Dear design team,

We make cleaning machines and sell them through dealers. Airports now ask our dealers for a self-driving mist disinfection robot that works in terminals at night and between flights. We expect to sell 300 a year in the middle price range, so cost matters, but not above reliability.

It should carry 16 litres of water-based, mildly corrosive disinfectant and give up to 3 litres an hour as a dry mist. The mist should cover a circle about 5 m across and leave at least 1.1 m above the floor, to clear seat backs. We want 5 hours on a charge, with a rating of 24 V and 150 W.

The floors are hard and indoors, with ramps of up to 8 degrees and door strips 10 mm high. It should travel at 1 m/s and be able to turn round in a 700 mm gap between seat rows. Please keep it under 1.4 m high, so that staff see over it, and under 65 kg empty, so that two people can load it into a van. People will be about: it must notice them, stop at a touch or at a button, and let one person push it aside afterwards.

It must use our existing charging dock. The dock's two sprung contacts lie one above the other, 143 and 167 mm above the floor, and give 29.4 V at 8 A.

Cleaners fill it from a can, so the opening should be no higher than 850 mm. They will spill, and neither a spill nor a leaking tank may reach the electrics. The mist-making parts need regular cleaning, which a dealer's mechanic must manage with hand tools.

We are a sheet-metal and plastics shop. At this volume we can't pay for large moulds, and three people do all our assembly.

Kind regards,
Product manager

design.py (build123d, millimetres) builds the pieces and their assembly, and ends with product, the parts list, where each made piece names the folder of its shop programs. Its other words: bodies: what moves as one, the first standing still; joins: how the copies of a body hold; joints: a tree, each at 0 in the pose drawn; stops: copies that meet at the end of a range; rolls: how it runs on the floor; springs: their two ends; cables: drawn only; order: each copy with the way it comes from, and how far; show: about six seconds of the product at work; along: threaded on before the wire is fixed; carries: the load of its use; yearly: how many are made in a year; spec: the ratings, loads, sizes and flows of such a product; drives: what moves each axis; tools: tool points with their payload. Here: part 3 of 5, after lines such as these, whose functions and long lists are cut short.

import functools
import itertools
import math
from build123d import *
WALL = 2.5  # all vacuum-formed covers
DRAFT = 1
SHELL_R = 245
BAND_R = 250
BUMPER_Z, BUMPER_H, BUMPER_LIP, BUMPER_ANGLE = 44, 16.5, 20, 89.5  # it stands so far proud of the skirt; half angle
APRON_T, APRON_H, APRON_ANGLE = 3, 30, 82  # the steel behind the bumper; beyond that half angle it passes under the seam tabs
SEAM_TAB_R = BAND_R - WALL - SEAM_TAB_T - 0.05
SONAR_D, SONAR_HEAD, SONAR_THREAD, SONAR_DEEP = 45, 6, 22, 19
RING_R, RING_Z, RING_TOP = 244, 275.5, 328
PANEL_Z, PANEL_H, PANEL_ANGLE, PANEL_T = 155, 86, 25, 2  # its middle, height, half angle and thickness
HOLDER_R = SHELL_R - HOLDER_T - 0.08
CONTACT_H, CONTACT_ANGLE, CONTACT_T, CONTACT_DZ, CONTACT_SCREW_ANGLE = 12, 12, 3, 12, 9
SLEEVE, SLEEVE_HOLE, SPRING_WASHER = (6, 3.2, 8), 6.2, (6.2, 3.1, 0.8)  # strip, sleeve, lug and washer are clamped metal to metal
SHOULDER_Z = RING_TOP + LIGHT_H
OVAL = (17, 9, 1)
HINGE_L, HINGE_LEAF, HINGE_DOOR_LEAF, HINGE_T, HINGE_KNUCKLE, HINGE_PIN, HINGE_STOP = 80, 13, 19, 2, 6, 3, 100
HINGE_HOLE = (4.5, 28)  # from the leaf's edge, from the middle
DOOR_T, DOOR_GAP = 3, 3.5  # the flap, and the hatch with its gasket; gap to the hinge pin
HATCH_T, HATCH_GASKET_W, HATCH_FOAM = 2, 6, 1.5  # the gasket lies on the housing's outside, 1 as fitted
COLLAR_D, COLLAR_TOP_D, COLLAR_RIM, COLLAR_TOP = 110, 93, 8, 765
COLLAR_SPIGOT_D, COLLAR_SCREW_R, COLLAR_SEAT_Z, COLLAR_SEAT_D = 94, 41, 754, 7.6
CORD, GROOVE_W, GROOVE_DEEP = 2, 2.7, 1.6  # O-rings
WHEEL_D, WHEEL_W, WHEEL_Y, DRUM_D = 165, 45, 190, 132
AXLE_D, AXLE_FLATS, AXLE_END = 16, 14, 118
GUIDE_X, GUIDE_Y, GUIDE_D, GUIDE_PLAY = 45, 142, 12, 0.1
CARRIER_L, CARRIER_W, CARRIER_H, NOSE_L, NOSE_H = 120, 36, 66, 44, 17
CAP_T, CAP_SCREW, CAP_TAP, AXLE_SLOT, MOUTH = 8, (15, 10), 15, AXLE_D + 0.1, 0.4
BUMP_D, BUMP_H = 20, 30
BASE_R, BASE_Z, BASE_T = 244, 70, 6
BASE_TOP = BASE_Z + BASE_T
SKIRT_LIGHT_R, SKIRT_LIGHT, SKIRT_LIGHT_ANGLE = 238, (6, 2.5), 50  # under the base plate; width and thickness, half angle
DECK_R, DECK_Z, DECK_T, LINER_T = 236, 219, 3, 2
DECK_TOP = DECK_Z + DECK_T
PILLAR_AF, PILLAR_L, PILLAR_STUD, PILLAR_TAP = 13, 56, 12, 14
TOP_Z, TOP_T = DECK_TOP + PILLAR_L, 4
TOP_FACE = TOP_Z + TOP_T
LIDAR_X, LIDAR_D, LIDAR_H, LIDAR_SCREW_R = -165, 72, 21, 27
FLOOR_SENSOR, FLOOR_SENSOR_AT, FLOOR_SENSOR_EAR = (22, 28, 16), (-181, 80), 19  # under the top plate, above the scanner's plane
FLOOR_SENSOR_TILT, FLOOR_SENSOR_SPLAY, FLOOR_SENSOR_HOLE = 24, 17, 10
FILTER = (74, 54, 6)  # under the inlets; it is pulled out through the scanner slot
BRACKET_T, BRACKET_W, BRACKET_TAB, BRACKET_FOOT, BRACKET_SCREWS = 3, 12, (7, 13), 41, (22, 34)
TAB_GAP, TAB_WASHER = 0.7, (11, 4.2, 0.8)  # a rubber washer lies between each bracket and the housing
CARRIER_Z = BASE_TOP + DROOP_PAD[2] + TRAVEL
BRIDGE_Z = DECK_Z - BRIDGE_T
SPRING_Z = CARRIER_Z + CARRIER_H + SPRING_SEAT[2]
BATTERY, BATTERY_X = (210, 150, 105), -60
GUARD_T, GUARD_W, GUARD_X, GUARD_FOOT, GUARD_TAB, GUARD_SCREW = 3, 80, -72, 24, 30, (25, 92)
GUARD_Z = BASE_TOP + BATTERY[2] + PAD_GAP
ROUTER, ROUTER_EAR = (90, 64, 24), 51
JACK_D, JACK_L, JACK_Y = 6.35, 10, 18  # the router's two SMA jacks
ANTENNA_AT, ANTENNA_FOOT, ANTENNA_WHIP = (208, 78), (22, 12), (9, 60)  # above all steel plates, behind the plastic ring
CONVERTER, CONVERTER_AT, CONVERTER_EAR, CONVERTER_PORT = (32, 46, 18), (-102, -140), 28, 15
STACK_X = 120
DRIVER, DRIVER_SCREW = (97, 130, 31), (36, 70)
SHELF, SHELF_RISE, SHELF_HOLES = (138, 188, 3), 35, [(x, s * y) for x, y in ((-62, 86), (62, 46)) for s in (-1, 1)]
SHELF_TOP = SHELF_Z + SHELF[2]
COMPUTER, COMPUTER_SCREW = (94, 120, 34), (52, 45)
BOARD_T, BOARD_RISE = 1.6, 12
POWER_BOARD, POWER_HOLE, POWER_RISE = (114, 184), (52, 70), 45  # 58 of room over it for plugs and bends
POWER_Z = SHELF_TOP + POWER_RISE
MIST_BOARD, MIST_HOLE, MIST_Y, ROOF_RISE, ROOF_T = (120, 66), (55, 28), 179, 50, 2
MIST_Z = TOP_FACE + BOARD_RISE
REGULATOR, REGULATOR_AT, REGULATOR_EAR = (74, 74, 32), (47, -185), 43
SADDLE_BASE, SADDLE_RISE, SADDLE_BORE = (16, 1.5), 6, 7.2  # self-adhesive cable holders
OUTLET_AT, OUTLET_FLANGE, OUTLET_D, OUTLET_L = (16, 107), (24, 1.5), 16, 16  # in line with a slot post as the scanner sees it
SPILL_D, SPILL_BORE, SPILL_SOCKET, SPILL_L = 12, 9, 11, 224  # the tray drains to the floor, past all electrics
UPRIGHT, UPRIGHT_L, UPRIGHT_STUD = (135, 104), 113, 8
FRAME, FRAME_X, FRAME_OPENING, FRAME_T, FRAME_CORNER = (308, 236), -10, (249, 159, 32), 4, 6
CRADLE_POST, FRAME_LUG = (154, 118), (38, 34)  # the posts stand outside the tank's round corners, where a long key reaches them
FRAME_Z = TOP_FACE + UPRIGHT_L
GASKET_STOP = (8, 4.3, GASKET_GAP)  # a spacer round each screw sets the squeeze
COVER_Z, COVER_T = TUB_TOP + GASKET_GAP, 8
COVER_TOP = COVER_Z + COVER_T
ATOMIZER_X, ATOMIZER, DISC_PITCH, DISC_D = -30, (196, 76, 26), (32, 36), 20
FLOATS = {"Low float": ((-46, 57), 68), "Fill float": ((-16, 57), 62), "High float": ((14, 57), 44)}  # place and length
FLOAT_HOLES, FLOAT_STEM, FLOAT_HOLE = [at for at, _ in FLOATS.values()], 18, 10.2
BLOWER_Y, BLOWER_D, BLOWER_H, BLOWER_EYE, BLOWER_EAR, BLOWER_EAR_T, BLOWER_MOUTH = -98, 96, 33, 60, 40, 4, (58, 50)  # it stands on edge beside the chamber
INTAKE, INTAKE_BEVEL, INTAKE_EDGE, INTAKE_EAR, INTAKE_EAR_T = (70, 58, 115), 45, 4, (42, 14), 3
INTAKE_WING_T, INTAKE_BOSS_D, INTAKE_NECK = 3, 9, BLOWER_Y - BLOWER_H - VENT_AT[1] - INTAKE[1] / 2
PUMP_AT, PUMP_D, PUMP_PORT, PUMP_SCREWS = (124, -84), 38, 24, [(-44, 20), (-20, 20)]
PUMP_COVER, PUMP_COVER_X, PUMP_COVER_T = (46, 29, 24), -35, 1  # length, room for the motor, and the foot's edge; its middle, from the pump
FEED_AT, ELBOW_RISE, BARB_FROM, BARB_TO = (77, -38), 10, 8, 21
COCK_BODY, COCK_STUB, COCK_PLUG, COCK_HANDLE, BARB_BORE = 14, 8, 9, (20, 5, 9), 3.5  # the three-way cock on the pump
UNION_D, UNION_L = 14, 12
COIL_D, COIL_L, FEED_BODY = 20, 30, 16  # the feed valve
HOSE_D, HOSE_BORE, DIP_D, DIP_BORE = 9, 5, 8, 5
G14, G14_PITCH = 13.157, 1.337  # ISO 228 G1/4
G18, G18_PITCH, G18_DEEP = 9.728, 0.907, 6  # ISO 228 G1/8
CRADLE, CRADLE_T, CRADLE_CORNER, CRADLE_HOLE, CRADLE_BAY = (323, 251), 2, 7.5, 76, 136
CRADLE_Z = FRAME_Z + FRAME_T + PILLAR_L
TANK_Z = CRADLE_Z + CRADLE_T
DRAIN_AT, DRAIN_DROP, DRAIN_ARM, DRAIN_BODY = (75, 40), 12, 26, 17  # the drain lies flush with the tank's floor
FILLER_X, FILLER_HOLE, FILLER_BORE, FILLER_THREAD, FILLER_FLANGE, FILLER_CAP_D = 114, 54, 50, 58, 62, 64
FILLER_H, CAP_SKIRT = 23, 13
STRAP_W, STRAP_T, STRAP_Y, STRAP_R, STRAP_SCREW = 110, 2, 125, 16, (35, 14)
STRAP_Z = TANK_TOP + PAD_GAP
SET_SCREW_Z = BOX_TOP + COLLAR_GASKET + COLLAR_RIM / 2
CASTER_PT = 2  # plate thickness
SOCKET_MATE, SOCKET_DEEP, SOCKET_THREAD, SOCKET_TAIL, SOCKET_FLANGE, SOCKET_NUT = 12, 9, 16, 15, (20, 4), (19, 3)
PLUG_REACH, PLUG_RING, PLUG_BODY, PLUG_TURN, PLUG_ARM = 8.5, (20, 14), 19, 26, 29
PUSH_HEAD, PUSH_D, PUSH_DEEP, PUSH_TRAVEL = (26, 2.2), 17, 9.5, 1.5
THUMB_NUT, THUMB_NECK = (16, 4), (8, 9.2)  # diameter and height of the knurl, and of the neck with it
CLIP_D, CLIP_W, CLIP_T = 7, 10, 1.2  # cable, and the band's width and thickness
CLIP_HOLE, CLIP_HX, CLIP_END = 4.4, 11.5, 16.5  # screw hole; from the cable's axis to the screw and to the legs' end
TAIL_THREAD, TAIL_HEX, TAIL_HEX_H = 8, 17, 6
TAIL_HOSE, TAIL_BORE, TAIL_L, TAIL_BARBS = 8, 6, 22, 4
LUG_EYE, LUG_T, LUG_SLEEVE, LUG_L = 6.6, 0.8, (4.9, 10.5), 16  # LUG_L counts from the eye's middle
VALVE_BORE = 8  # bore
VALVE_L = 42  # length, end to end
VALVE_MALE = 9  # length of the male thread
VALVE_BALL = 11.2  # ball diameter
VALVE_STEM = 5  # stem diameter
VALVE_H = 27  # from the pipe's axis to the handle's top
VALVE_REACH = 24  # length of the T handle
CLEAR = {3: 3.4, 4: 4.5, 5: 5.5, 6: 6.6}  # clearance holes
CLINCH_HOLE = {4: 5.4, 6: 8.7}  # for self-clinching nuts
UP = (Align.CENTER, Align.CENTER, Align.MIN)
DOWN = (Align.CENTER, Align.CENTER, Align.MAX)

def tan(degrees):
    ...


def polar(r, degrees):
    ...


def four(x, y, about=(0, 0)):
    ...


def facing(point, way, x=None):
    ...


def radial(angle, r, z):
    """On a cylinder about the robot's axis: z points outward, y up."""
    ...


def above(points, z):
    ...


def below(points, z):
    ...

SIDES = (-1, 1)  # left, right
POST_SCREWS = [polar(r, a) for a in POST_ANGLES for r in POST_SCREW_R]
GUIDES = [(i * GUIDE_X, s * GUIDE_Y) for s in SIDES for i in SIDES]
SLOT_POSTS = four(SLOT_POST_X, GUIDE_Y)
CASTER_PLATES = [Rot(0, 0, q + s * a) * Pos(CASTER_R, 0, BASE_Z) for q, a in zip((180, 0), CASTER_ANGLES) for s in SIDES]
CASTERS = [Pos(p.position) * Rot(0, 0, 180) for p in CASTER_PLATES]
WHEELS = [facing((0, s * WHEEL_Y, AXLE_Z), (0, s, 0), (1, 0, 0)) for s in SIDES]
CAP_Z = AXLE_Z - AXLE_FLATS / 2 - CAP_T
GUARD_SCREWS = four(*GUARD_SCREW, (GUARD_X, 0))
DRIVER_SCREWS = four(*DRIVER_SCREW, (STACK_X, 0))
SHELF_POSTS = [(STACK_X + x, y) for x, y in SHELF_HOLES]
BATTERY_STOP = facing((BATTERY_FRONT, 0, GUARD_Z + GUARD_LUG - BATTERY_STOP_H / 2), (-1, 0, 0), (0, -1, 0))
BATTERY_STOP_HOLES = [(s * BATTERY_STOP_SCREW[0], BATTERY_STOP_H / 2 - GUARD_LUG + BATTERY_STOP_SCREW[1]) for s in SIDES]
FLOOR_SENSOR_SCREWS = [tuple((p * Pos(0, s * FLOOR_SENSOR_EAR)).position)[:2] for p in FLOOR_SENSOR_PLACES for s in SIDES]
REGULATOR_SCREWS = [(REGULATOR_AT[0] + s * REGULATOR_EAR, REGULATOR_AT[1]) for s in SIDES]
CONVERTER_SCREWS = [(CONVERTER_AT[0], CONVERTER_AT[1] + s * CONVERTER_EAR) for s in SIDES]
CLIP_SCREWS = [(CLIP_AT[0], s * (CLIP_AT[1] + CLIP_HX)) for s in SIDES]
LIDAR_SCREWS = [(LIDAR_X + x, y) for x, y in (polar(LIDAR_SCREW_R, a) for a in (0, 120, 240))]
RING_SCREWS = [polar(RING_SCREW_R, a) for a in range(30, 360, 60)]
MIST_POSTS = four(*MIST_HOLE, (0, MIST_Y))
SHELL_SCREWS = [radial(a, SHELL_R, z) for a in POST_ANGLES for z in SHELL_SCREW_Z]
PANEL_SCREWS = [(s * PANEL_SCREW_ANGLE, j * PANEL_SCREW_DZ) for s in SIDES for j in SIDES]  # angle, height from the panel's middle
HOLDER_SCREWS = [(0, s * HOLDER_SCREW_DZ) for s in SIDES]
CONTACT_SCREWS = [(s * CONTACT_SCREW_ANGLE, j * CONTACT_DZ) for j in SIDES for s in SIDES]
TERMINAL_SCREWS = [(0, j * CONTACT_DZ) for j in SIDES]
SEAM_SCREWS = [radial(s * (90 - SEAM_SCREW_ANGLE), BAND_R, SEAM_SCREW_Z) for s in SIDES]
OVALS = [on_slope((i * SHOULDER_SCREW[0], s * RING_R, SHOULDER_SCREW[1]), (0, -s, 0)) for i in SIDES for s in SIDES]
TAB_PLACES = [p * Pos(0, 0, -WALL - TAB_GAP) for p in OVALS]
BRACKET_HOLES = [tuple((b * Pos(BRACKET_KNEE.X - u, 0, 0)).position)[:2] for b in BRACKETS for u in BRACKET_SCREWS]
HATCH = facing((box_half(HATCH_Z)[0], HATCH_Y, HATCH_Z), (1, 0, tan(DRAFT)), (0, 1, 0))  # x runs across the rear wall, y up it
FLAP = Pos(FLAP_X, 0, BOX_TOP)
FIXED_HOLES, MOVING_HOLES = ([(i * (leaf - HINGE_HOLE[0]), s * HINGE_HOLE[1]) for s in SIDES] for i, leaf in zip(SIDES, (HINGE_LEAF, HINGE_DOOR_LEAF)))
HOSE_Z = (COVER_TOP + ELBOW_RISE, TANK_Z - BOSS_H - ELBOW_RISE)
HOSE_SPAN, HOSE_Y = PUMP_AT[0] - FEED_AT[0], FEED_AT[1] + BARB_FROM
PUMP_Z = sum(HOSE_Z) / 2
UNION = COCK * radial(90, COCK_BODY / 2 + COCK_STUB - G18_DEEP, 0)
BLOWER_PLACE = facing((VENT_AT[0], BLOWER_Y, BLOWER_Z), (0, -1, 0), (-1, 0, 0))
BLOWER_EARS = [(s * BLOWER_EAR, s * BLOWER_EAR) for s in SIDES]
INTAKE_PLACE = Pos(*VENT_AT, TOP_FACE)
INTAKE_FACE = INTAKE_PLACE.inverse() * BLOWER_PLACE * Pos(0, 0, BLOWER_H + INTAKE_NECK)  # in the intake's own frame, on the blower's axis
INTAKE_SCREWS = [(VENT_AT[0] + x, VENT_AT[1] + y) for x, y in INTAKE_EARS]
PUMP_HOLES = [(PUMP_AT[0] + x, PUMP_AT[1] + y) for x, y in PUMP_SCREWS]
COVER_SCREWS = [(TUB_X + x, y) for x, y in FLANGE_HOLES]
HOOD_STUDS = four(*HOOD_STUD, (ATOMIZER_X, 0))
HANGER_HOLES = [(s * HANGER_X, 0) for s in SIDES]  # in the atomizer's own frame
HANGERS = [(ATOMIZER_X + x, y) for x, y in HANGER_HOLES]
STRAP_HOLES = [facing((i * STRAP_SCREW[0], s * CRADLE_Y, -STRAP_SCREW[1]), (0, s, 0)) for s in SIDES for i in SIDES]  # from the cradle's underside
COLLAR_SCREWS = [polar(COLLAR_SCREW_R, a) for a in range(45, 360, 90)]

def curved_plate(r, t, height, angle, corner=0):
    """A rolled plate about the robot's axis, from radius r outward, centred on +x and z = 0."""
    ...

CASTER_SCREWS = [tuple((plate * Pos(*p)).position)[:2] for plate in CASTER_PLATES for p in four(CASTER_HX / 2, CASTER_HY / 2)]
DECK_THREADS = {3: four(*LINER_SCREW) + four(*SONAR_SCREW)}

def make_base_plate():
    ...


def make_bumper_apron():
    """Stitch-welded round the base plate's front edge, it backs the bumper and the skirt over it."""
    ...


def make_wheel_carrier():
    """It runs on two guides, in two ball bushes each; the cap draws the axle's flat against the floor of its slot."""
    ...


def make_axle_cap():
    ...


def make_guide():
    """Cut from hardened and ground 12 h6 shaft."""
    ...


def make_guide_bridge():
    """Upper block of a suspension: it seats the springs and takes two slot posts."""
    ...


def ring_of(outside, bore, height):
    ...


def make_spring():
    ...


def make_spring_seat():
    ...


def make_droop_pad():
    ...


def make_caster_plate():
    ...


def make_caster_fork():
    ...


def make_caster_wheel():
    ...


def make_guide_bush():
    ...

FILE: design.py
def make_valve_handle():
    low = 0.62 * VALVE_H + 0.3
    with BuildPart() as handle:
        Sphere(VALVE_BALL / 2)
        Cylinder(VALVE_STEM / 2, low + 1, align=(Align.CENTER, Align.CENTER, Align.MIN))
        with Locations(Rotation(0, 90, 0)):
            Cylinder(VALVE_BORE / 2, VALVE_L, mode=Mode.SUBTRACT)
        with BuildSketch(Plane.XY.offset(low)):
            Circle(VALVE_STEM / 2 + 2.5)
            SlotOverall(VALVE_REACH, 5.5)
        extrude(amount=VALVE_H - low)
        fillet(handle.faces().sort_by(Axis.Z)[-1].edges(), 0.8)
        with Locations((0, 0, VALVE_H)):  # the screw that holds it on the stem
            Cylinder(2.2, 2.4, mode=Mode.SUBTRACT)
            with Locations((0, 0, -0.7)):
                Cylinder(2, 1.2)
                Box(2.6, 0.6, 1.4, mode=Mode.SUBTRACT)
    return handle.part


# A hub motor is drawn about its wheel's middle, with the axle along -z.
HUB_HALF, HUB_ROOM, AIR_GAP_D, BEARING = 21, (124, 16), 117.5, (17, 35, 10)  # its inside


def make_hub_stator():
    shoulder = GUIDE_Y + CARRIER_W / 2 - WHEEL_Y
    with BuildPart() as stator:
        with BuildSketch():
            Circle(AIR_GAP_D / 2 - 0.5)
            with PolarLocations(AIR_GAP_D / 2 - 11, 27):
                RectangleRounded(16, 5.5, 2, mode=Mode.SUBTRACT)
            Circle(34, mode=Mode.SUBTRACT)
        extrude(amount=12, both=True)
        Cylinder(35, 4)
        Cylinder(11, 2 * (HUB_HALF - 3 - BEARING[2]))
        with Locations((0, 0, shoulder)):
            Cylinder(BEARING[0] / 2 - 0.02, HUB_HALF - 4 - shoulder, align=UP)
            Cylinder(10, 4, align=UP)
        with BuildSketch(Plane.XY.offset(shoulder)):
            Circle(AXLE_D / 2)
            Rectangle(AXLE_D, AXLE_FLATS, mode=Mode.INTERSECT)
        extrude(amount=AXLE_END - WHEEL_Y - shoulder)
        chamfer(stator.edges().group_by(Axis.Z)[0], 0.8)
        with Locations((0, 0, -4)):
            Cylinder(4, WHEEL_Y - AXLE_END, align=DOWN, mode=Mode.SUBTRACT)  # the cable's way
    return stator.part


def make_hub_drum():
    with BuildPart() as drum:
        with Locations((0, 0, -HUB_ROOM[1])):
            Cylinder(DRUM_D / 2, HUB_HALF + HUB_ROOM[1], align=UP)
        Cylinder(HUB_ROOM[0] / 2, 2 * HUB_ROOM[1], mode=Mode.SUBTRACT)
        with Locations((0, 0, HUB_HALF - 3)):
            Cylinder(BEARING[1] / 2 + 4, BEARING[2], align=DOWN)
            Cylinder(BEARING[1] / 2, BEARING[2], align=DOWN, mode=Mode.SUBTRACT)
        with BuildSketch(Plane.XY.offset(HUB_HALF)):  # a rim, a boss and six thin spokes stand on its face
            Circle(DRUM_D / 2 - 9)
            Circle(14, mode=Mode.SUBTRACT)
            with PolarLocations(DRUM_D / 4, 6, start_angle=15):
                Rectangle(DRUM_D / 2, 3, mode=Mode.SUBTRACT)
        extrude(amount=-1.5, mode=Mode.SUBTRACT)
        with BuildSketch(Plane.XY.offset(HUB_HALF)):
            Circle(DRUM_D / 2 - 2.5)
            Circle(DRUM_D / 2 - 6.5, mode=Mode.SUBTRACT)
        extrude(amount=-1, mode=Mode.SUBTRACT)
    return drum.part


def make_hub_cover():
    with BuildPart() as cover:
        with Locations((0, 0, -HUB_HALF)):
            Cylinder(DRUM_D / 2, HUB_HALF - HUB_ROOM[1], align=UP)
            Cylinder(BEARING[1] / 2 + 4, BEARING[2] + 3, align=UP)
            Cylinder(BEARING[0] / 2 + 0.2, 3, align=UP, mode=Mode.SUBTRACT)
        with Locations((0, 0, 3 - HUB_HALF)):
            Cylinder(BEARING[1] / 2, BEARING[2], align=UP, mode=Mode.SUBTRACT)
    return cover.part


def make_hub_magnets():
    return ring_of(HUB_ROOM[0], AIR_GAP_D + 0.5, 26)


def make_hub_bearing():
    return ring_of(BEARING[1], BEARING[0], BEARING[2] - 0.1)


def make_hub_encoder():
    return ring_of(60, 22, 3)


def make_hub_tyre():
    with BuildPart() as tyre:
        with BuildSketch(Plane.XZ) as section:
            with Locations((DRUM_D / 2, 0)):
                Rectangle((WHEEL_D - DRUM_D) / 2, WHEEL_W, align=(Align.MIN, Align.CENTER))
            fillet(section.vertices().group_by(Axis.X)[-1], 10)
            with Locations((WHEEL_D / 2, -6), (WHEEL_D / 2, 6)):
                Rectangle(4, 2, mode=Mode.SUBTRACT)
        revolve(axis=Axis.Z)
    return tyre.part


def make_bump_stop():
    with BuildPart() as stop:
        Cylinder(BUMP_D / 2, BUMP_H, align=UP)
        fillet(stop.edges().group_by(Axis.Z)[-1], 3)
        Cylinder(6 / 2, 10, align=DOWN)
    return stop.part


def make_battery():
    with BuildPart() as pack:
        Box(*BATTERY, align=UP)
        fillet(pack.edges(), 5)
    return pack.part


def cased_unit(size, ears, ear_d, ear_t, sockets, fins=0):
    """An electronic unit in its case, on a flange with screw holes; sockets are (x, y, z, length, width, height)."""
    with BuildPart() as unit:
        with BuildSketch():
            RectangleRounded(*size[:2], 4)
        extrude(amount=size[2])
        with BuildSketch():
            RectangleRounded(*[2 * max(abs(p[k]) for p in ears) + 10 for k in (0, 1)], 3)
            with Locations(*ears):
                Circle(ear_d / 2, mode=Mode.SUBTRACT)
        extrude(amount=ear_t)
        if fins:
            with Locations((0, 0, size[2])):
                with GridLocations(size[0] / (fins + 1.5), 0, fins, 1):
                    Box(size[0] / fins / 2, size[1], 7, align=DOWN, mode=Mode.SUBTRACT)
        for x, y, z, *block in sockets:
            with Locations((x, y, z)):
                Box(*block)
    return unit.part


DRIVER_SOCKETS = [(x, s * DRIVER[1] / 2, 17, 20, 12, 12) for x in (-14, 14) for s in SIDES]  # motors in front; supply left and bus right behind
COMPUTER_SOCKETS = [(x, s * COMPUTER[1] / 2, 14, 16, 6, 12) for x in (-28, 0) for s in SIDES]


def make_motor_driver():
    return cased_unit(DRIVER, four(*DRIVER_SCREW), CLEAR[4], 2, DRIVER_SOCKETS, 9)


def make_computer():
    return cased_unit(COMPUTER, four(*COMPUTER_SCREW), CLEAR[3], 2, COMPUTER_SOCKETS, 11)


def make_router():
    with BuildPart() as router:
        add(cased_unit(ROUTER, [(s * ROUTER_EAR, 0) for s in SIDES], CLEAR[3], 2, [(25, ROUTER[1] / 2, 12, 16, 6, 12)]))
        with Locations(*[Pos(0, s * JACK_Y) * radial(0, ROUTER[0] / 2, ROUTER[2] / 2) for s in SIDES]):
            Cylinder(JACK_D / 2, JACK_L, align=UP)
    return router.part


def make_antenna():
    """The top plate is its ground plane."""
    with BuildPart() as antenna:
        for d, height in (ANTENNA_FOOT, ANTENNA_WHIP):
            Cylinder(d / 2, height, align=UP)
            fillet(antenna.edges().group_by(Axis.Z)[-1], 3)
        Cylinder(4 / 2, TOP_T, align=DOWN)
    return antenna.part


def make_converter():
    return cased_unit(CONVERTER, [(0, s * CONVERTER_EAR) for s in SIDES], CLEAR[4], 2, [(0, s * CONVERTER_PORT, CONVERTER[2], 12, 10, 8) for s in SIDES])


def make_regulator():
    return cased_unit(REGULATOR, [(s * REGULATOR_EAR, 0) for s in SIDES], CLEAR[4], 2, [], 9)


def make_floor_sensor():
    """It hangs from z = 0 and looks forward and down through the scanner slot."""
    length, width, height = FLOOR_SENSOR
    face = facing((-length / 2, 0, -4), (-1, 0, -tan(FLOOR_SENSOR_TILT)), (0, 1, 0))
    with BuildPart() as sensor:
        Box(length, width, height, align=DOWN)
        split(bisect_by=Plane(face), keep=Keep.BOTTOM)
        with Locations(*[face * Pos(s * width / 4, -7, 0) for s in SIDES]):
            Cylinder(4, 2, mode=Mode.SUBTRACT)  # laser and receiver
        with BuildSketch():
            SlotCenterToCenter(2 * FLOOR_SENSOR_EAR, 9, rotation=90)
            with Locations(*[(0, s * FLOOR_SENSOR_EAR) for s in SIDES]):
                Circle(CLEAR[3] / 2, mode=Mode.SUBTRACT)
        extrude(amount=-2)
    return sensor.part


def make_lidar_base():
    with BuildPart() as base:
        Cylinder(LIDAR_D / 2, LIDAR_H, align=UP)
        chamfer(base.edges().group_by(Axis.Z)[-1], 1.5)
        Cylinder(10, LIDAR_H + 8, align=UP)  # spindle
        with Locations((0, 0, LIDAR_H + 8)):
            Cylinder(12, 2, align=UP)
        with Locations(*[(x - LIDAR_X, y) for x, y in LIDAR_SCREWS]):
            Cylinder(3 / 2, 7, align=UP, mode=Mode.SUBTRACT)
    return base.part


def make_lidar_head():
    with BuildPart() as head:
        with Locations((0, 0, LIDAR_H + 0.2)):
            Cylinder(LIDAR_D / 2 - 2, LIDAR_H - 1, align=UP)
        fillet(head.edges().group_by(Axis.Z)[-1], 4)
        Cylinder(10.05, LIDAR_H + 8, align=UP, mode=Mode.SUBTRACT)
        with Locations((0, 0, LIDAR_H + 7.9)):
            Cylinder(12.1, 2.2, align=UP, mode=Mode.SUBTRACT)
        with Locations(*[radial(180 + a, LIDAR_D / 2 - 2, LIDAR_H + 10) for a in (-20, 20)]):
            Cylinder(5.5, 8, mode=Mode.SUBTRACT)  # laser and receiver
    return head.part


def make_sonar():
    with BuildPart() as sonar:
        Cylinder(SONAR_D / 2, SONAR_HEAD, align=UP)
        fillet(sonar.edges().group_by(Axis.Z)[-1], 2)
        with Locations((0, 0, SONAR_HEAD)):
            Cone(9, 16, 3, align=DOWN, mode=Mode.SUBTRACT)  # horn
            with Locations((0, 0, -3)):
                Cylinder(7, 1.2, align=UP)
        Cylinder(SONAR_THREAD / 2, SONAR_DEEP, align=DOWN)
    return sonar.part


def make_panel_nut():
    with BuildPart() as nut:
        with BuildSketch():
            RegularPolygon(14.5, 8)
            Circle(SONAR_THREAD / 2, mode=Mode.SUBTRACT)
        extrude(amount=-5)
    return nut.part


STOP_HEAD_D, STOP_COLLAR, STOP_RISE, STOP_TRAVEL, STOP_DEEP = 38, (46, 5), 19, 4, 38
STOP_SEAL, STOP_SEAL_SEAT = (28, 22, 2), (30, 1.5)  # the panel seal, and its recess under the collar


def make_stop_body():
    with BuildPart() as body:
        Cylinder(STOP_COLLAR[0] / 2, STOP_COLLAR[1], align=UP)
        chamfer(body.edges().group_by(Axis.Z)[-1], 2)
        add(ring_of(STOP_SEAL_SEAT[0], STOP_SEAL[1], STOP_SEAL_SEAT[1]), mode=Mode.SUBTRACT)
        Cylinder(22 / 2, 14, align=DOWN)
        Box(15, 15, STOP_DEEP, align=DOWN)  # contact blocks
        Cylinder(6.05, 2 * STOP_COLLAR[1], mode=Mode.SUBTRACT)
        with Locations((0, 0, -2)):
            Cylinder(7.1, STOP_TRAVEL + 2, align=DOWN, mode=Mode.SUBTRACT)
    return body.part


def make_stop_seal():
    return ring_of(*STOP_SEAL)


def make_stop_head():
    with BuildPart() as head:
        with Locations((0, 0, STOP_RISE)):
            Cylinder(STOP_HEAD_D / 2, STOP_RISE - STOP_COLLAR[1] - STOP_TRAVEL, align=DOWN)
            fillet(head.edges().group_by(Axis.Z)[-1], 6)
            Cylinder(6, STOP_RISE + 2, align=DOWN)
        with Locations((0, 0, -2)):
            Cylinder(7, 2, align=DOWN)
    return head.part

def make_mist_button_body():
    with BuildPart() as body:
        Cylinder(PUSH_HEAD[0] / 2, PUSH_HEAD[1], align=UP)
        chamfer(body.edges().group_by(Axis.Z)[-1], 1)
        Cylinder(SONAR_THREAD / 2, PUSH_DEEP, align=DOWN)
        with Locations((0, 0, -1)):
            Cylinder(PUSH_D / 2 + 0.05, PUSH_DEEP, align=UP, mode=Mode.SUBTRACT)
            Cylinder(PUSH_D / 2 + 0.85, 1 + PUSH_TRAVEL, align=DOWN, mode=Mode.SUBTRACT)
    return body.part


def make_mist_button():
    with BuildPart() as button:
        with Locations((0, 0, -1)):
            Cylinder(PUSH_D / 2, PUSH_HEAD[1] + 1.3, align=UP)
            Cylinder(PUSH_D / 2 + 0.8, 1, align=DOWN)
    return button.part


def make_lead_socket():
    """Its contacts are left out"""
    with BuildPart() as socket:
        Cylinder(SOCKET_FLANGE[0] / 2, SOCKET_FLANGE[1], align=UP)
        chamfer(socket.edges().group_by(Axis.Z)[-1], MOUTH)
        Cylinder(SOCKET_THREAD / 2, SOCKET_TAIL, align=DOWN)
        with Locations((0, 0, SOCKET_FLANGE[1])):
            Cylinder(SOCKET_MATE / 2, SOCKET_DEEP, align=DOWN, mode=Mode.SUBTRACT)
    return socket.part


def make_lead_socket_nut():
    with BuildPart() as nut:
        with BuildSketch():
            RegularPolygon(SOCKET_NUT[0] / 2, 6, major_radius=False)
            Circle(SOCKET_THREAD / 2, mode=Mode.SUBTRACT)
        extrude(amount=-SOCKET_NUT[1])
    return nut.part


def make_lead_plug():
    with BuildPart() as plug:
        Cylinder(SOCKET_MATE / 2, PLUG_REACH, align=UP)
        with Locations((0, 0, PLUG_REACH)):
            Cylinder(PLUG_RING[0] / 2, PLUG_RING[1] - PLUG_REACH, align=UP)
            Cylinder(PLUG_BODY / 2, PLUG_TURN - PLUG_REACH + PLUG_BODY / 2, align=UP)
        fillet(plug.edges().group_by(Axis.Z)[-1], 3)
        with Locations(radial(0, 0, PLUG_TURN)):
            Cone(PLUG_BODY / 2 - 3.5, PLUG_BODY / 2 - 4.5, PLUG_ARM, align=UP)
    return plug.part


def turned_strip(points, angle):
    """An extruded profile laid round the robot's axis, centred on +x."""
    with BuildPart() as strip:
        with BuildSketch(Plane.XZ.rotated((0, 0, -angle / 2))):
            Polygon(*points, align=None)
        revolve(axis=Axis.Z, revolution_arc=angle)
    return strip.part


def make_bumper_strip():
    """It switches after 2 and gives 14 more, which stops the robot from the 0.1 m/s at which it nears what it has sensed; the rest is for its flattened walls. Drawn solid"""
    back = BASE_R + APRON_T
    with BuildPart() as strip:
        with BuildSketch(Plane.XZ.rotated((0, 0, -BUMPER_ANGLE))) as section:
            with Locations((back, BUMPER_Z)):
                Rectangle(BAND_R + BUMPER_LIP - back, BUMPER_H, align=Align.MIN)
            fillet(section.vertices().group_by(Axis.X)[-1], 3.5)
        revolve(axis=Axis.Z, revolution_arc=2 * BUMPER_ANGLE)
    return strip.part


def make_light_ring():
    inner, low, high = RING_R - WALL - 0.2, RING_TOP + 0.1, SHOULDER_Z - 0.1
    return turned_strip([(inner - 4, low - 6), (inner, low - 6), (inner, low), (RING_R - 0.5, low), (RING_R + 0.5, low + 2), (RING_R + 0.5, high - 2),
                         (RING_R - 0.5, high), (inner, high), (inner, high + 3), (inner - 4, high + 3)], 360)


def make_skirt_light():
    width, t = SKIRT_LIGHT
    return curved_plate(SKIRT_LIGHT_R - width / 2, width, t, SKIRT_LIGHT_ANGLE)


HINGE_Z = DOOR_T + HINGE_T  # the pin stands so far off the wall


def hinge_leaf(side, reach, floor, knuckles):
    """A leaf from floor up to the pin's height, with knuckles given by their middle and length."""
    inner = HINGE_KNUCKLE / 2 + 0.3
    with BuildPart() as leaf:
        with Locations((side * (reach + inner) / 2, 0, HINGE_Z)):
            Box(reach - inner, HINGE_L, HINGE_Z - floor, align=DOWN)
        for y, length in knuckles:
            with Locations((side * inner / 2, y, HINGE_Z)):
                Box(inner, length, HINGE_T, align=DOWN)
            with Locations(radial(90, y, HINGE_Z)):
                Cylinder(HINGE_KNUCKLE / 2, length)
        with Locations(*[(side * (reach - HINGE_HOLE[0]), s * HINGE_HOLE[1]) for s in SIDES]):
            Cylinder(CLEAR[3] / 2, 4 * HINGE_Z, mode=Mode.SUBTRACT)
    return leaf.part


def make_hinge_fixed_leaf():
    with BuildPart() as leaf:
        add(hinge_leaf(-1, HINGE_LEAF, 0, [(s * HINGE_L / 3, HINGE_L / 3) for s in SIDES]))
        with Locations(radial(90, 0, HINGE_Z)):
            Cylinder(HINGE_PIN / 2, HINGE_L - 2)
        x, z = polar(5, HINGE_STOP)
        for s in SIDES:  # the lugs that stop the other leaf
            with BuildSketch(Plane.XZ.offset(s * HINGE_L / 4)):
                Polygon((-5, HINGE_Z), (0, HINGE_Z), (x, HINGE_Z + z), align=None)
            extrude(amount=6, both=True)
    return leaf.part


def make_hinge_moving_leaf():
    with BuildPart() as leaf:
        add(hinge_leaf(1, HINGE_DOOR_LEAF, DOOR_T, [(0, HINGE_L / 3 - 0.4)]))
        with Locations(radial(90, 0, HINGE_Z)):
            Cylinder(HINGE_PIN / 2 + 0.02, HINGE_L, mode=Mode.SUBTRACT)
    return leaf.part


LATCH_STUD, LATCH_H, LATCH_PLAY, LATCH_RAMP = 6.5, 8, 0.03, (3, 1.2)


def make_latch_pivot():
    with BuildPart() as pivot:
        Cylinder(4 / 2, LATCH_STUD, align=DOWN)
        Cylinder(3, LATCH_H, align=UP)
        with Locations((0, 0, LATCH_H)):
            Cylinder(5, 2, align=UP)
            with Locations((0, 0, 2)):
                Box(10, 1.2, 1, align=DOWN, mode=Mode.SUBTRACT)
    return pivot.part


def make_latch_button():
    with BuildPart() as button:
        with BuildSketch(Plane.XY.offset(DOOR_T + LATCH_PLAY)):
            Circle(6.5)
            with Locations((-11, 0)):
                Circle(11)
            make_hull()
        extrude(amount=LATCH_H - DOOR_T - 2 * LATCH_PLAY)
        underside = button.faces().sort_by(Axis.Z)[0]
        chamfer(underside.edges(), *LATCH_RAMP, reference=underside)  # the ramp draws the hatch onto its gasket
        with Locations((0, 0, LATCH_PLAY)):
            Cylinder(5, DOOR_T + 1, align=UP)
        Cylinder(3 + LATCH_PLAY, 20, mode=Mode.SUBTRACT)
    return button.part


def make_atomizer():
    with BuildPart() as block:
        with BuildSketch():
            RectangleRounded(*ATOMIZER[:2], 14)
        extrude(amount=-ATOMIZER[2])
        chamfer(block.edges().group_by(Axis.Z)[0], 4)
        with GridLocations(*DISC_PITCH, 5, 2):  # each disc lies under a screwed ring
            Cylinder(DISC_D / 2 + 3, 1.5, align=UP)
            Cylinder(DISC_D / 2 - 2, 4, mode=Mode.SUBTRACT)
        with Locations(*HANGER_HOLES):
            Cylinder(6 / 2, PILLAR_TAP, align=DOWN, mode=Mode.SUBTRACT)
    return block.part


def make_float_switch(length):
    """Its collar seals against the cover's underside, which is z = 0."""
    with BuildPart() as switch:
        Cylinder(10 / 2, FLOAT_STEM, align=UP)
        Cylinder(8, 4, align=DOWN)
        Cylinder(3.5, length, align=DOWN)
        with Locations((0, 0, 4 - length)):
            Cylinder(9.5, 16, align=UP)
        with Locations((0, 0, -length)):
            Cylinder(6, 1.5, align=UP)
    return switch.part


def make_level_sensor():
    with BuildPart() as sensor:
        with BuildSketch():
            RegularPolygon(8.5, 6, major_radius=False)
        extrude(amount=6)
        Cylinder(6, 14, align=UP)
        Cylinder(G14 / 2, 10, align=DOWN)
        with Locations((0, 0, -10)):
            Cone(0.5, 4.5, 5, align=DOWN)  # prism
    return sensor.part


def make_cable_gland():
    with BuildPart() as gland:
        Cylinder(12 / 2, 8, align=DOWN)
        with BuildSketch():
            RegularPolygon(7.5, 6, major_radius=False)
        extrude(amount=3.5)
        Cylinder(6, 6, align=UP)
        with Locations((0, 0, 5.5)):
            Cylinder(8, 10.5, align=UP)
        fillet(gland.edges().group_by(Axis.Z)[-1], 3)
        Cylinder(2.6, 50, mode=Mode.SUBTRACT)
    return gland.part


def blower_outline(inset):
    width, reach = BLOWER_MOUTH
    with BuildSketch() as outline:
        Circle(BLOWER_D / 2 - inset)
        with Locations(((BLOWER_D - width) / 2, 0)):
            Rectangle(width - 2 * inset, reach + inset, align=(Align.CENTER, Align.MAX))
    return outline.sketch


def make_blower_case():
    with BuildPart() as case:
        with BuildSketch(Plane.XY.offset(BLOWER_H)):
            SlotCenterPoint((0, 0), BLOWER_EARS[0], 10)
            with Locations(*BLOWER_EARS):
                Circle(CLEAR[4] / 2, mode=Mode.SUBTRACT)
        extrude(amount=-BLOWER_EAR_T)
        extrude(blower_outline(0), amount=BLOWER_H, dir=(0, 0, 1))
        with BuildSketch(Plane.XY.offset(2)):
            add(blower_outline(2))
        extrude(amount=BLOWER_H - 4, mode=Mode.SUBTRACT)
        with Locations((0, 0, BLOWER_H)):
            Cylinder(BLOWER_EYE / 2, 6, mode=Mode.SUBTRACT)
        Cylinder(12, 14, align=UP)  # the motor's stator
        Cylinder(1.5, 17, align=UP)
        with Locations((0, 0, 16.2)):
            Cylinder(3, 1, align=UP)
    return case.part


def make_blower_wheel():
    with BuildPart() as wheel:
        with Locations((0, 0, 3)):
            Cylinder(39, 1.5, align=UP)
            Cylinder(14, 13.1, align=UP)
            with PolarLocations(35, 24):
                Box(7.5, 1, BLOWER_H - 7, rotation=(0, 0, -25), align=UP)
        Cylinder(12.3, 14.1, align=UP, mode=Mode.SUBTRACT)
        Cylinder(1.53, 20, align=UP, mode=Mode.SUBTRACT)
    return wheel.part


def make_air_filter():
    with BuildPart() as pad:
        Box(*FILTER, align=DOWN)
        fillet(pad.edges().filter_by(Axis.Z), 8)
    return pad.part


def hose_tail(start):
    """A stem along z that ends in a barb for the hose."""
    with BuildPart() as tail:
        Cylinder(HOSE_D / 2 - 0.5, start, align=UP)
        with Locations((0, 0, start)):
            Cone(HOSE_BORE / 2 + 0.3, HOSE_BORE / 2, BARB_TO - BARB_FROM, align=UP)
        Cylinder(BARB_BORE / 2, start + BARB_TO, align=UP, mode=Mode.SUBTRACT)
    return tail.part


def make_pump_body():
    """Peristaltic head about the rotor's axis, with its gear motor toward -x, and a tail and a tapped port toward +y."""
    foot = COVER_TOP - PUMP_Z
    tail, port = (radial(90, 0, z - PUMP_Z) for z in HOSE_Z)
    with BuildPart() as pump:
        with Locations(radial(0, 0, 0)):
            Cylinder(PUMP_D / 2, 22)
            Cylinder(14, 58, align=DOWN)
        with Locations((-32, 0, foot)):  # the motor lies in a saddle on the foot
            Box(34, 16, -foot, align=UP)
            with Locations((0, 7)):
                Box(34, 36, 2, align=UP)
        add(tail * hose_tail(HOSE_Y - PUMP_AT[1]))
        with Locations(port * Pos(0, 0, PUMP_PORT)):
            Cylinder(COCK_BODY / 2, PUMP_PORT, align=DOWN)
            Cylinder(G18 / 2, G18_DEEP + 1, align=DOWN, mode=Mode.SUBTRACT)
            Cylinder(BARB_BORE / 2, PUMP_PORT, align=DOWN, mode=Mode.SUBTRACT)
        with Locations(radial(0, -4, 0)):
            Cylinder(15, 16, align=UP, mode=Mode.SUBTRACT)
            Cylinder(2, 13, align=UP)
            with Locations((0, 0, 12.1)):
                Cylinder(3.5, 1, align=UP)
        with Locations(*above(PUMP_SCREWS, foot)):
            Cylinder(CLEAR[3] / 2, 6, mode=Mode.SUBTRACT)
    return pump.part


def make_pump_rotor():
    with BuildPart() as rotor:
        with Locations(radial(0, -3.9, 0)):
            Cylinder(11, 2, align=UP)
            Cylinder(4, 11.9, align=UP)
            with PolarLocations(8.5, 3):
                Cylinder(4, 10, align=UP)
            Cylinder(2.03, 12, align=UP, mode=Mode.SUBTRACT)
    return rotor.part


def make_cock_body():
    """It lies between pump and feed hose; its side barb points out of the hatch and takes a push-on hose."""
    half = COCK_BODY / 2
    with BuildPart() as body:
        Box(COCK_BODY, COCK_BODY, COCK_BODY)
        with Locations(radial(90, -half - G18_DEEP, 0)):
            for d, mode in ((G18, Mode.ADD), (BARB_BORE, Mode.SUBTRACT)):
                Cylinder(d / 2, G18_DEEP + COCK_BODY + COCK_STUB, align=UP, mode=mode)
        add(radial(0, 0, 0) * hose_tail(BARB_FROM))
        with Locations(radial(0, 0, 0)):
            Cylinder(BARB_BORE / 2, BARB_FROM, align=UP, mode=Mode.SUBTRACT)
        Cylinder(COCK_PLUG / 2 + 0.02, COCK_BODY, mode=Mode.SUBTRACT)
    return body.part


def make_cock_plug():
    """A T port: a quarter turn shuts the tank off, and the pump, run backward, empties the chamber through the side barb."""
    length, width, height = COCK_HANDLE
    half = COCK_BODY / 2 + 0.05
    with BuildPart() as plug:
        Cylinder(COCK_PLUG / 2, 2 * half)
        with Locations(*above([(0, 0)], half), *below([(0, 0)], -half)):
            Cylinder(COCK_PLUG / 2 + 1, 1.5, align=UP)
        with BuildSketch(Plane.XY.offset(half + 1.5)):
            SlotOverall(length, width, rotation=90)
        extrude(amount=height)
        with Locations(*[radial(a, 0, 0) for a in (90, 180, 270)]):
            Cylinder(BARB_BORE / 2, COCK_PLUG, align=UP, mode=Mode.SUBTRACT)
    return plug.part


def make_feed_union():
    """A hose tail with a fluted swivel nut, undone by hand; drawn as one"""
    with BuildPart() as union:
        with BuildSketch():
            Circle(UNION_D / 2)
            with PolarLocations(UNION_D / 2 + 0.5, 12):
                Circle(1, mode=Mode.SUBTRACT)
            Circle(BARB_BORE / 2, mode=Mode.SUBTRACT)
        extrude(amount=UNION_L)
        add(hose_tail(HOSE_Y - UNION.position.Y))
        Cylinder(G18 / 2, G18_DEEP, align=UP, mode=Mode.SUBTRACT)
    return union.part


def make_hose_elbow():
    with BuildPart() as elbow:
        with BuildSketch():
            RegularPolygon(7.5, 6, major_radius=False, rotation=30)
        extrude(amount=ELBOW_RISE + 6)
        Cylinder(G14 / 2, COVER_T, align=DOWN)
        add(radial(0, 0, ELBOW_RISE) * hose_tail(BARB_FROM))
        Cylinder(4, COVER_T, align=DOWN, mode=Mode.SUBTRACT)
        Cylinder(2.5, ELBOW_RISE + 2.5, align=UP, mode=Mode.SUBTRACT)
        with Locations(radial(0, 0, ELBOW_RISE)):
            Cylinder(BARB_BORE / 2, BARB_FROM, align=UP, mode=Mode.SUBTRACT)
    return elbow.part


def make_feed_valve():
    """An angle valve that screws into the tank's boss; its plunger is left out"""
    with BuildPart() as valve:
        Box(FEED_BODY, FEED_BODY, ELBOW_RISE + 6, align=UP)
        Cylinder(G14 / 2, COVER_T, align=DOWN)
        add(radial(0, 0, ELBOW_RISE) * hose_tail(BARB_FROM))
        with Locations(radial(90, FEED_BODY / 2, ELBOW_RISE + 1)):
            Cylinder(COIL_D / 2, COIL_L, align=UP)
        Cylinder(4, COVER_T, align=DOWN, mode=Mode.SUBTRACT)
        Cylinder(2.5, ELBOW_RISE + 2.5, align=UP, mode=Mode.SUBTRACT)
        with Locations(radial(0, 0, ELBOW_RISE)):
            Cylinder(BARB_BORE / 2, BARB_FROM, align=UP, mode=Mode.SUBTRACT)
    return valve.part


def make_drain_elbow():
    """G1/4 male into the tank's boss, G1/4 female for the valve."""
    with BuildPart() as elbow:
        Box(DRAIN_BODY, DRAIN_BODY, DRAIN_DROP + DRAIN_BODY / 2 + 1, align=UP)
        Cylinder(G14 / 2, COVER_T, align=DOWN)
        with Locations(radial(0, 0, DRAIN_DROP)):
            Cylinder(DRAIN_BODY / 2 - 0.2, DRAIN_ARM, align=UP)
            Cylinder(VALVE_BORE / 2, DRAIN_ARM, align=UP, mode=Mode.SUBTRACT)
        with Locations(radial(0, DRAIN_ARM, DRAIN_DROP)):
            Cylinder(G14 / 2, VALVE_MALE + 1, align=DOWN, mode=Mode.SUBTRACT)
        with Locations((0, 0, -COVER_T)):
            Cylinder(VALVE_BORE / 2 + 0.5, COVER_T + DRAIN_DROP + VALVE_BORE / 2 + 0.5, align=UP, mode=Mode.SUBTRACT)
    return elbow.part


def make_tray_outlet():
    with BuildPart() as outlet:
        Cylinder(OUTLET_FLANGE[0] / 2, OUTLET_FLANGE[1], align=UP)
        chamfer(outlet.edges().group_by(Axis.Z)[-1], 1)
        Cylinder(OUTLET_D / 2, OUTLET_L, align=DOWN)
        Cylinder(SPILL_BORE / 2, 2 * OUTLET_L, mode=Mode.SUBTRACT)
        with Locations((0, 0, -OUTLET_L)):
            Cylinder(SPILL_D / 2 + 0.05, SPILL_SOCKET, align=UP, mode=Mode.SUBTRACT)
    return outlet.part


def make_hose():
    """It leaves the elbow toward +y and turns back to the pump."""
    leg = BARB_TO - BARB_FROM + 2
    with BuildPart() as hose:
        with BuildLine() as path:
            Line((0, 0), (0, leg))
            ThreePointArc((0, leg), (HOSE_SPAN / 2, leg + HOSE_SPAN / 2), (HOSE_SPAN, leg))
            Line((HOSE_SPAN, leg), (HOSE_SPAN, 0))
        with BuildSketch(Plane.XZ):
            Circle(HOSE_D / 2)
            Circle(HOSE_BORE / 2, mode=Mode.SUBTRACT)
        sweep(path=path.line)
    return hose.part


def make_hose_clip():
    return ring_of(HOSE_D + 1.2, HOSE_D - 0.2, 5)


def make_drain_tail():
    """It ends over the tray and points out of the hatch; a hose is pushed on before the valve is opened."""
    neck = 0.2 * TAIL_L
    pitch = (TAIL_L - neck) / TAIL_BARBS
    with BuildPart() as tail:
        with BuildSketch():
            RegularPolygon(TAIL_HEX / 2, 6, major_radius=False)
        extrude(amount=TAIL_HEX_H)
        Cylinder(G14 / 2, TAIL_THREAD, align=DOWN)
        Cylinder(TAIL_HOSE / 2, TAIL_HEX_H + neck, align=UP)
        with Locations(*[(0, 0, TAIL_HEX_H + neck + k * pitch) for k in range(TAIL_BARBS)]):
            Cone(TAIL_HOSE / 2 + 0.5, TAIL_HOSE / 2 - 0.1, pitch, align=UP)
        Cylinder(TAIL_BORE / 2, 3 * TAIL_L, mode=Mode.SUBTRACT)
    return tail.part


def make_cable_clip():
    """Drawn closed; the cable runs along y."""
    r = CLIP_D / 2 + CLIP_T
    with BuildPart() as clip:
        with BuildSketch(Plane.XZ):
            Rectangle(CLIP_END, 2 * CLIP_T, align=Align.MIN)
            with Locations((0, r)):
                Circle(r)
                Circle(CLIP_D / 2, mode=Mode.SUBTRACT)
        extrude(amount=CLIP_W / 2, both=True)
        with Locations((CLIP_HX, 0)):
            Cylinder(CLIP_HOLE / 2, CLIP_W, mode=Mode.SUBTRACT)
    return clip.part


def make_cable_holder():
    """Drawn closed; the cable runs along x."""
    with BuildPart() as holder:
        Box(SADDLE_BASE[0], SADDLE_BASE[0], SADDLE_BASE[1], align=UP)
        with Locations(radial(0, 0, SADDLE_RISE)):
            Cylinder(SADDLE_BORE / 2 + SADDLE_BASE[1], SADDLE_BASE[0] / 2)
            Cylinder(SADDLE_BORE / 2, SADDLE_BASE[0], mode=Mode.SUBTRACT)
    return holder.part


def make_ring_terminal():
    d, length = LUG_SLEEVE
    with BuildPart() as terminal:
        with BuildSketch():
            Circle(LUG_EYE / 2)
            Rectangle(LUG_L - length + 2, 3, align=(Align.MAX, Align.CENTER))
            Circle(3.2 / 2, mode=Mode.SUBTRACT)
        extrude(amount=LUG_T)
        with Locations(radial(0, -LUG_L, d / 2 + 0.55)):
            Cylinder(d / 2, length, align=UP)
    return terminal.part


def make_terminal_sleeve():
    return ring_of(*SLEEVE)


def make_spring_washer():
    """Drawn flat and closed"""
    return ring_of(*SPRING_WASHER)


def make_filler_neck():
    with BuildPart() as neck:
        Cylinder(FILLER_FLANGE / 2, 3, align=UP)
        Cylinder(FILLER_THREAD / 2, FILLER_H, align=UP)
        Cylinder(FILLER_HOLE / 2 - 0.1, 4, align=DOWN)
        Cylinder(FILLER_BORE / 2, 2 * FILLER_H, mode=Mode.SUBTRACT)
    return neck.part


def make_filler_cap():
    with BuildPart() as cap:
        with BuildSketch(Plane.XY.offset(FILLER_H - CAP_SKIRT)):
            Circle(FILLER_CAP_D / 2)
            with PolarLocations(FILLER_CAP_D / 2 + 2, 12):
                Circle(3, mode=Mode.SUBTRACT)
        extrude(amount=CAP_SKIRT + 3)
        Cylinder(FILLER_THREAD / 2, FILLER_H, align=UP, mode=Mode.SUBTRACT)
        Cylinder(0.75, 2 * FILLER_H, align=UP, mode=Mode.SUBTRACT)  # vent
    return cap.part


def make_o_ring(bore):
    with BuildPart() as ring:
        Torus((bore + CORD) / 2, CORD / 2)
    return ring.part


# ---- Fasteners ----
BUTTON_HEAD = {3: (5.7, 1.65, 2), 4: (7.6, 2.2, 2.5), 5: (9.5, 2.75, 3), 6: (10.5, 3.3, 4)}  # across, high, key
CAP_HEAD = {4: (7, 4, 3), 5: (8.5, 5, 4)}
NUT = {3: (5.5, 2.4), 4: (7, 3.2), 6: (10, 5.2), 10: (16, 5)}  # across flats, high
LOCK_NUT = {3: 4, 4: 5, 6: 7}  # high, with the nylon insert
CLINCH_BODY = {4: (7.9, 2), 6: (11, 4)}
STANDOFF = {3: (5.5, 6, 6), 4: (7, 8, 8)}  # across flats, stud, thread's depth


@functools.cache
def make_screw(standard, d, length):
    across, high, key = CAP_HEAD[d] if standard == "ISO4762" else BUTTON_HEAD[d]
    tip = [(0, -length), (0.4 * d, -length), (d / 2, 0.1 * d - length)]
    with BuildPart() as screw:
        with BuildSketch(Plane.XZ):
            if standard == "ISO7380":
                with BuildLine():
                    Polyline((0.39 * d, high), (0, high), *tip, (d / 2, 0), (across / 2, 0), (across / 2, 0.15 * high))
                    RadiusArc((0.39 * d, high), (across / 2, 0.15 * high), 0.6 * across)
                make_face()
            elif standard == "ISO4762":
                Polygon(*tip, (d / 2, 0), (across / 2, 0), (across / 2, 0.9 * high), (0.45 * across, high), (0, high), align=None)
            elif standard == "ISO10642":
                Polygon(*tip, (d / 2, -0.62 * d), (1.12 * d, 0), (0, 0), align=None)
            else:
                Polygon(*tip, (d / 2, 0), (0, 0), align=None)
        revolve(axis=Axis.Z)
        with BuildSketch(Plane.XY.offset(screw.part.bounding_box().max.Z)):
            RegularPolygon((d / 2 if standard == "ISO4026" else key) / 2, 6, major_radius=False)
        extrude(amount=-0.35 * d, mode=Mode.SUBTRACT)
    return screw.part


@functools.cache
def make_nut(d):
    with BuildPart() as nut:
        with BuildSketch():
            RegularPolygon(NUT[d][0] / 2, 6, major_radius=False)
            Circle(d / 2, mode=Mode.SUBTRACT)
        extrude(amount=NUT[d][1])
        if d in LOCK_NUT:
            with Locations((0, 0, NUT[d][1])):
                Cone(0.47 * NUT[d][0], 0.4 * NUT[d][0], LOCK_NUT[d] - NUT[d][1], align=UP)
            Cylinder(d / 2, LOCK_NUT[d], align=UP, mode=Mode.SUBTRACT)
    return nut.part


@functools.cache
def make_standoff(d, length):
    flats, stud, depth = STANDOFF[d]
    with BuildPart() as standoff:
        with BuildSketch():
            RegularPolygon(flats / 2, 6, major_radius=False, rotation=30)
        extrude(amount=length)
        Cylinder(d / 2, stud, align=DOWN)
        with Locations((0, 0, length)):
            Cylinder(d / 2, depth, align=DOWN, mode=Mode.SUBTRACT)
    return standoff.part


def make_thumb_nut():
    """Its knurl is left out"""
    with BuildPart() as nut:
        with Locations((0, 0, THUMB_NECK[1])):
            Cylinder(THUMB_NUT[0] / 2, THUMB_NUT[1], align=DOWN)
        chamfer(nut.edges().filter_by(GeomType.CIRCLE), MOUTH)
        Cylinder(THUMB_NECK[0] / 2, THUMB_NECK[1], align=UP)
        Cylinder(4 / 2, THUMB_NECK[1], align=UP, mode=Mode.SUBTRACT)
    return nut.part


def make_clinch_nut(d):
    across, high = CLINCH_BODY[d]
    with BuildPart() as nut:
        Cylinder(across / 2, high, align=UP)
        Cylinder(CLINCH_HOLE[d] / 2, 0.9, align=DOWN)
        Cylinder(d / 2, 3 * high, mode=Mode.SUBTRACT)
    return nut.part


GUIDE_WASHER = (17, 6.4, 3)


def make_gasket_stop():
    return ring_of(*GASKET_STOP)


def make_tab_washer():
    return ring_of(*TAB_WASHER)


def make_guide_washer():
    return ring_of(*GUIDE_WASHER)


FLIP = Rot(180, 0, 0)
on_panel = lambda holes, r: [radial(a, r, PANEL_Z + z) for a, z in holes]
on_hinge = lambda hinge, holes, z: [hinge * Pos(x, y, z) for x, y in holes]
BUTTON, CAP, SUNK, GRUB = "ISO7380", "ISO4762", "ISO10642", "ISO4026"
# Screws and studs that go into metal are set in threadlocker; the loose nuts have a nylon insert.
# The collar's and the cradle's screws, which are undone for service, go in dry.
SCREWS = {  # standard, thread, length, places
    "Caster screw": (BUTTON, 6, 8, below(CASTER_SCREWS, BASE_Z - CASTER_PT)),
    "Guide foot screw": (BUTTON, 6, 16, below(GUIDES, BASE_Z - GUIDE_WASHER[2])),
    "Guide top screw": (SUNK, 6, 20, above(GUIDES, DECK_Z - 0.18)),
    "Axle cap screw": (CAP, 5, 20, below([p for s in SIDES for p in four(*CAP_SCREW, (0, s * GUIDE_Y))], CAP_Z)),
    "Post foot screw": (BUTTON, 5, 12, below(POST_SCREWS, BASE_Z)),
    "Post top screw": (BUTTON, 5, 12, above(POST_SCREWS, DECK_TOP)),
    "Guard screw": (BUTTON, 4, 8, above(GUARD_SCREWS, BASE_TOP + GUARD_T)),
    "Battery stop screw": (BUTTON, 4, 8, [BATTERY_STOP * Pos(x, y, GUARD_T) for x, y in BATTERY_STOP_HOLES]),
    "Clip screw": (BUTTON, 4, 8, above(CLIP_SCREWS, BASE_TOP + 2 * CLIP_T)),
    "Router screw": (BUTTON, 3, 5, above([(GUARD_X + s * ROUTER_EAR, 0) for s in SIDES], GUARD_Z + GUARD_T + 2)),
    "Unit screw": (BUTTON, 4, 8, above(DRIVER_SCREWS + CONVERTER_SCREWS, BASE_TOP + 2)),
    "Computer screw": (BUTTON, 3, 5, above(four(*COMPUTER_SCREW, (STACK_X, 0)), SHELF_TOP + 2)),
    "Shelf screw": (BUTTON, 4, 8, above(SHELF_POSTS, SHELF_TOP)),
    "Board screw": (BUTTON, 3, 6, above(four(*POWER_HOLE, (STACK_X, 0)), POWER_Z + BOARD_T)),
    "Lidar screw": (BUTTON, 3, 8, below(LIDAR_SCREWS, DECK_Z)),
    "Deck screw": (BUTTON, 3, 5, above(DECK_THREADS[3], DECK_TOP + LINER_T)),
    "Top plate screw": (BUTTON, 6, 12, above(SLOT_POSTS, TOP_FACE)),
    "Ring screw": (BUTTON, 4, 8, below(RING_SCREWS, RING_Z)),
    "Floor sensor screw": (BUTTON, 3, 6, below(FLOOR_SENSOR_SCREWS, TOP_Z - 2)),
    "Regulator screw": (BUTTON, 4, 6, above(REGULATOR_SCREWS, TOP_FACE + 2)),
    "Shell screw": (BUTTON, 4, 8, SHELL_SCREWS),
    "Seam screw": (BUTTON, 3, 10, SEAM_SCREWS),
    "Panel screw": (BUTTON, 3, 10, on_panel(PANEL_SCREWS, SHELL_R + PANEL_T)),
    "Holder screw": (BUTTON, 3, 14, on_panel(HOLDER_SCREWS, SHELL_R + PANEL_T)),
    "Contact screw": (SUNK, 3, 16, on_panel(CONTACT_SCREWS, SHELL_R + CONTACT_T - 0.04)),
    "Terminal screw": (SUNK, 3, 20, on_panel(TERMINAL_SCREWS, SHELL_R + CONTACT_T - 0.04)),
    "Bracket screw": (BUTTON, 4, 8, above(BRACKET_HOLES, TOP_FACE + BRACKET_T)),
    "Roof screw": (BUTTON, 3, 6, above(MIST_POSTS, MIST_Z + BOARD_T + ROOF_RISE + ROOF_T)),
    "Cover screw": (BUTTON, 4, 16, above(COVER_SCREWS, COVER_TOP)),
    "Hanger screw": (SUNK, 6, 16, above(HANGERS, COVER_TOP - 0.18)),
    "Hood stud": (BUTTON, 4, 20, below(HOOD_STUDS, COVER_Z)),
    "Frame screw": (BUTTON, 6, 12, above(four(*UPRIGHT), FRAME_Z + FRAME_T)),
    "Intake screw": (BUTTON, 4, 8, above(INTAKE_SCREWS, TOP_FACE + INTAKE_EAR_T)),
    "Blower screw": (BUTTON, 4, 30, [BLOWER_PLACE * p for p in below(BLOWER_EARS, BLOWER_H - BLOWER_EAR_T)]),
    "Pump screw": (BUTTON, 3, 10, above(PUMP_HOLES, COVER_TOP + 2 + PUMP_COVER_T)),
    "Cradle screw": (BUTTON, 6, 12, above(four(*CRADLE_POST), TANK_Z)),
    "Strap screw": (BUTTON, 4, 6, [Pos(0, 0, CRADLE_Z) * p * Pos(0, 0, STRAP_T) for p in STRAP_HOLES]),
    "Housing screw": (BUTTON, 4, 10, [p * Pos(0, 0, OVAL[2] + 0.03) for p in OVALS]),
    "Hinge screw": (BUTTON, 3, 12, on_hinge(HATCH, FIXED_HOLES, HINGE_Z) + on_hinge(FLAP, FIXED_HOLES, HINGE_Z)),
    "Door screw": (BUTTON, 3, 10, on_hinge(HATCH, MOVING_HOLES, HINGE_Z) + on_hinge(FLAP, MOVING_HOLES, HINGE_Z)),
    "Collar screw": (CAP, 4, 45, above(COLLAR_SCREWS, COLLAR_SEAT_Z)),
    "Pipe screw": (GRUB, 4, 20, [radial(90, COLLAR_D / 2, SET_SCREW_Z)]),
}
SLEEVES = [p * FLIP for p in on_panel(TERMINAL_SCREWS, SHELL_R - 0.02)]
TERMINALS = [p * Pos(0, 0, SLEEVE[2]) for p in SLEEVES]
NUTS = {
    "Panel nut": [p * FLIP for p in on_panel(PANEL_SCREWS, SHELL_R - WALL - 0.02)],
    "Holder nut": [p * FLIP for p in on_panel(HOLDER_SCREWS + CONTACT_SCREWS, HOLDER_R - 0.02)],
    "Terminal nut": [p * Pos(0, 0, LUG_T + SPRING_WASHER[2]) for p in TERMINALS],
    "Seam nut": [p * Pos(0, 0, SEAM_TAB_R - BAND_R - 0.02) * FLIP for p in SEAM_SCREWS],
    "Hinge nut": [p * FLIP for p in on_hinge(FLAP, FIXED_HOLES, -WALL)],
    "Door nut": [p * FLIP for p in on_hinge(HATCH, MOVING_HOLES, DOOR_T - HATCH_T) + on_hinge(FLAP, MOVING_HOLES, 0)],
}
BLOWER_NUTS = [INTAKE_PLACE * INTAKE_FACE * Pos(x, y, INTAKE_WING_T - (INTAKE_FACE.position.Z - y - NUT[4][0] / 2) * tan(DRAFT / 2)) for x, y in BLOWER_EARS]
CLINCH_NUTS = {  # M4, by the piece that they are pressed into
    "Tank strap": below(COLLAR_SCREWS, STRAP_Z),
    "Tank cradle": [Pos(0, 0, CRADLE_Z) * p * Pos(0, 0, -CRADLE_T) * FLIP for p in STRAP_HOLES],
    "Housing bracket": [p * Pos(0, 0, -BRACKET_T) * FLIP for p in TAB_PLACES],
}

STANDOFFS = {  # thread, length, places
    "Shelf post": (4, SHELF_RISE, above(SHELF_POSTS, BASE_TOP)),
    "Power post": (3, POWER_RISE, above(four(*POWER_HOLE, (STACK_X, 0)), SHELF_TOP)),
    "Board post": (3, BOARD_RISE, above(MIST_POSTS, TOP_FACE)),
    "Roof post": (3, ROOF_RISE, above(MIST_POSTS, MIST_Z + BOARD_T)),
}


def copies(piece, places):
    return [place * piece for place in places]


def screws(name):
    return copies(make_screw(*SCREWS[name][:3]), SCREWS[name][3])


def standoffs(name):
    return copies(make_standoff(*STANDOFFS[name][:2]), STANDOFFS[name][2])


def float_switch(name):
    at, length = FLOATS[name]
    return Pos(*at, COVER_Z) * make_float_switch(length)


if __name__ == "__main__":
    guide_line = [(0, s * GUIDE_Y) for s in SIDES]
    pump = Pos(*PUMP_AT, PUMP_Z)
    assembly = Compound(children=[
        Pos(0, 0, BASE_Z) * make_base_plate(),  # Base plate-1
        Pos(0, 0, BUMPER_Z) * Rot(0, 0, 180) * make_bumper_apron(),  # Bumper apron-1
        *copies(make_caster_plate(), CASTER_PLATES),  # Caster plate
        *copies(make_caster_fork(), CASTERS),  # Caster fork
        *copies(make_caster_wheel(), CASTERS),  # Caster wheel
        *copies(make_guide(), above(GUIDES, BASE_TOP)),  # Guide
        *copies(make_guide_washer(), below(GUIDES, BASE_Z)),  # Guide washer
        *copies(make_droop_pad(), above(GUIDES, BASE_TOP)),  # Droop pad
        *copies(make_wheel_carrier(), above(guide_line, CARRIER_Z)),  # Wheel carrier
        *copies(make_guide_bush(), above(GUIDES, CARRIER_Z + CARRIER_H) + below(GUIDES, CARRIER_Z)),  # Guide bush
        *copies(make_axle_cap(), above(guide_line, CAP_Z)),  # Axle cap
        *copies(make_hub_stator(), WHEELS),  # Hub stator
        *copies(make_hub_encoder(), [w * Pos(0, 0, -5) for w in WHEELS]),  # Hub encoder
        *copies(make_hub_drum(), WHEELS),  # Hub drum
        *copies(make_hub_cover(), WHEELS),  # Hub cover
        *copies(make_hub_magnets(), [w * Pos(0, 0, -13) for w in WHEELS]),  # Hub magnets
        *copies(make_hub_bearing(), [w * turn * Pos(0, 0, HUB_HALF - 2.9 - BEARING[2]) for w in WHEELS for turn in (Rot(0, 0, 0), FLIP)]),  # Hub bearing
        *copies(make_hub_tyre(), WHEELS),  # Hub tyre
        *copies(make_spring_seat(), above(GUIDES, CARRIER_Z + CARRIER_H)),  # Spring seat
        *copies(make_spring(), above(GUIDES, SPRING_Z)),  # Spring
        *copies(make_guide_bridge(), above(guide_line, BRIDGE_Z)),  # Guide bridge
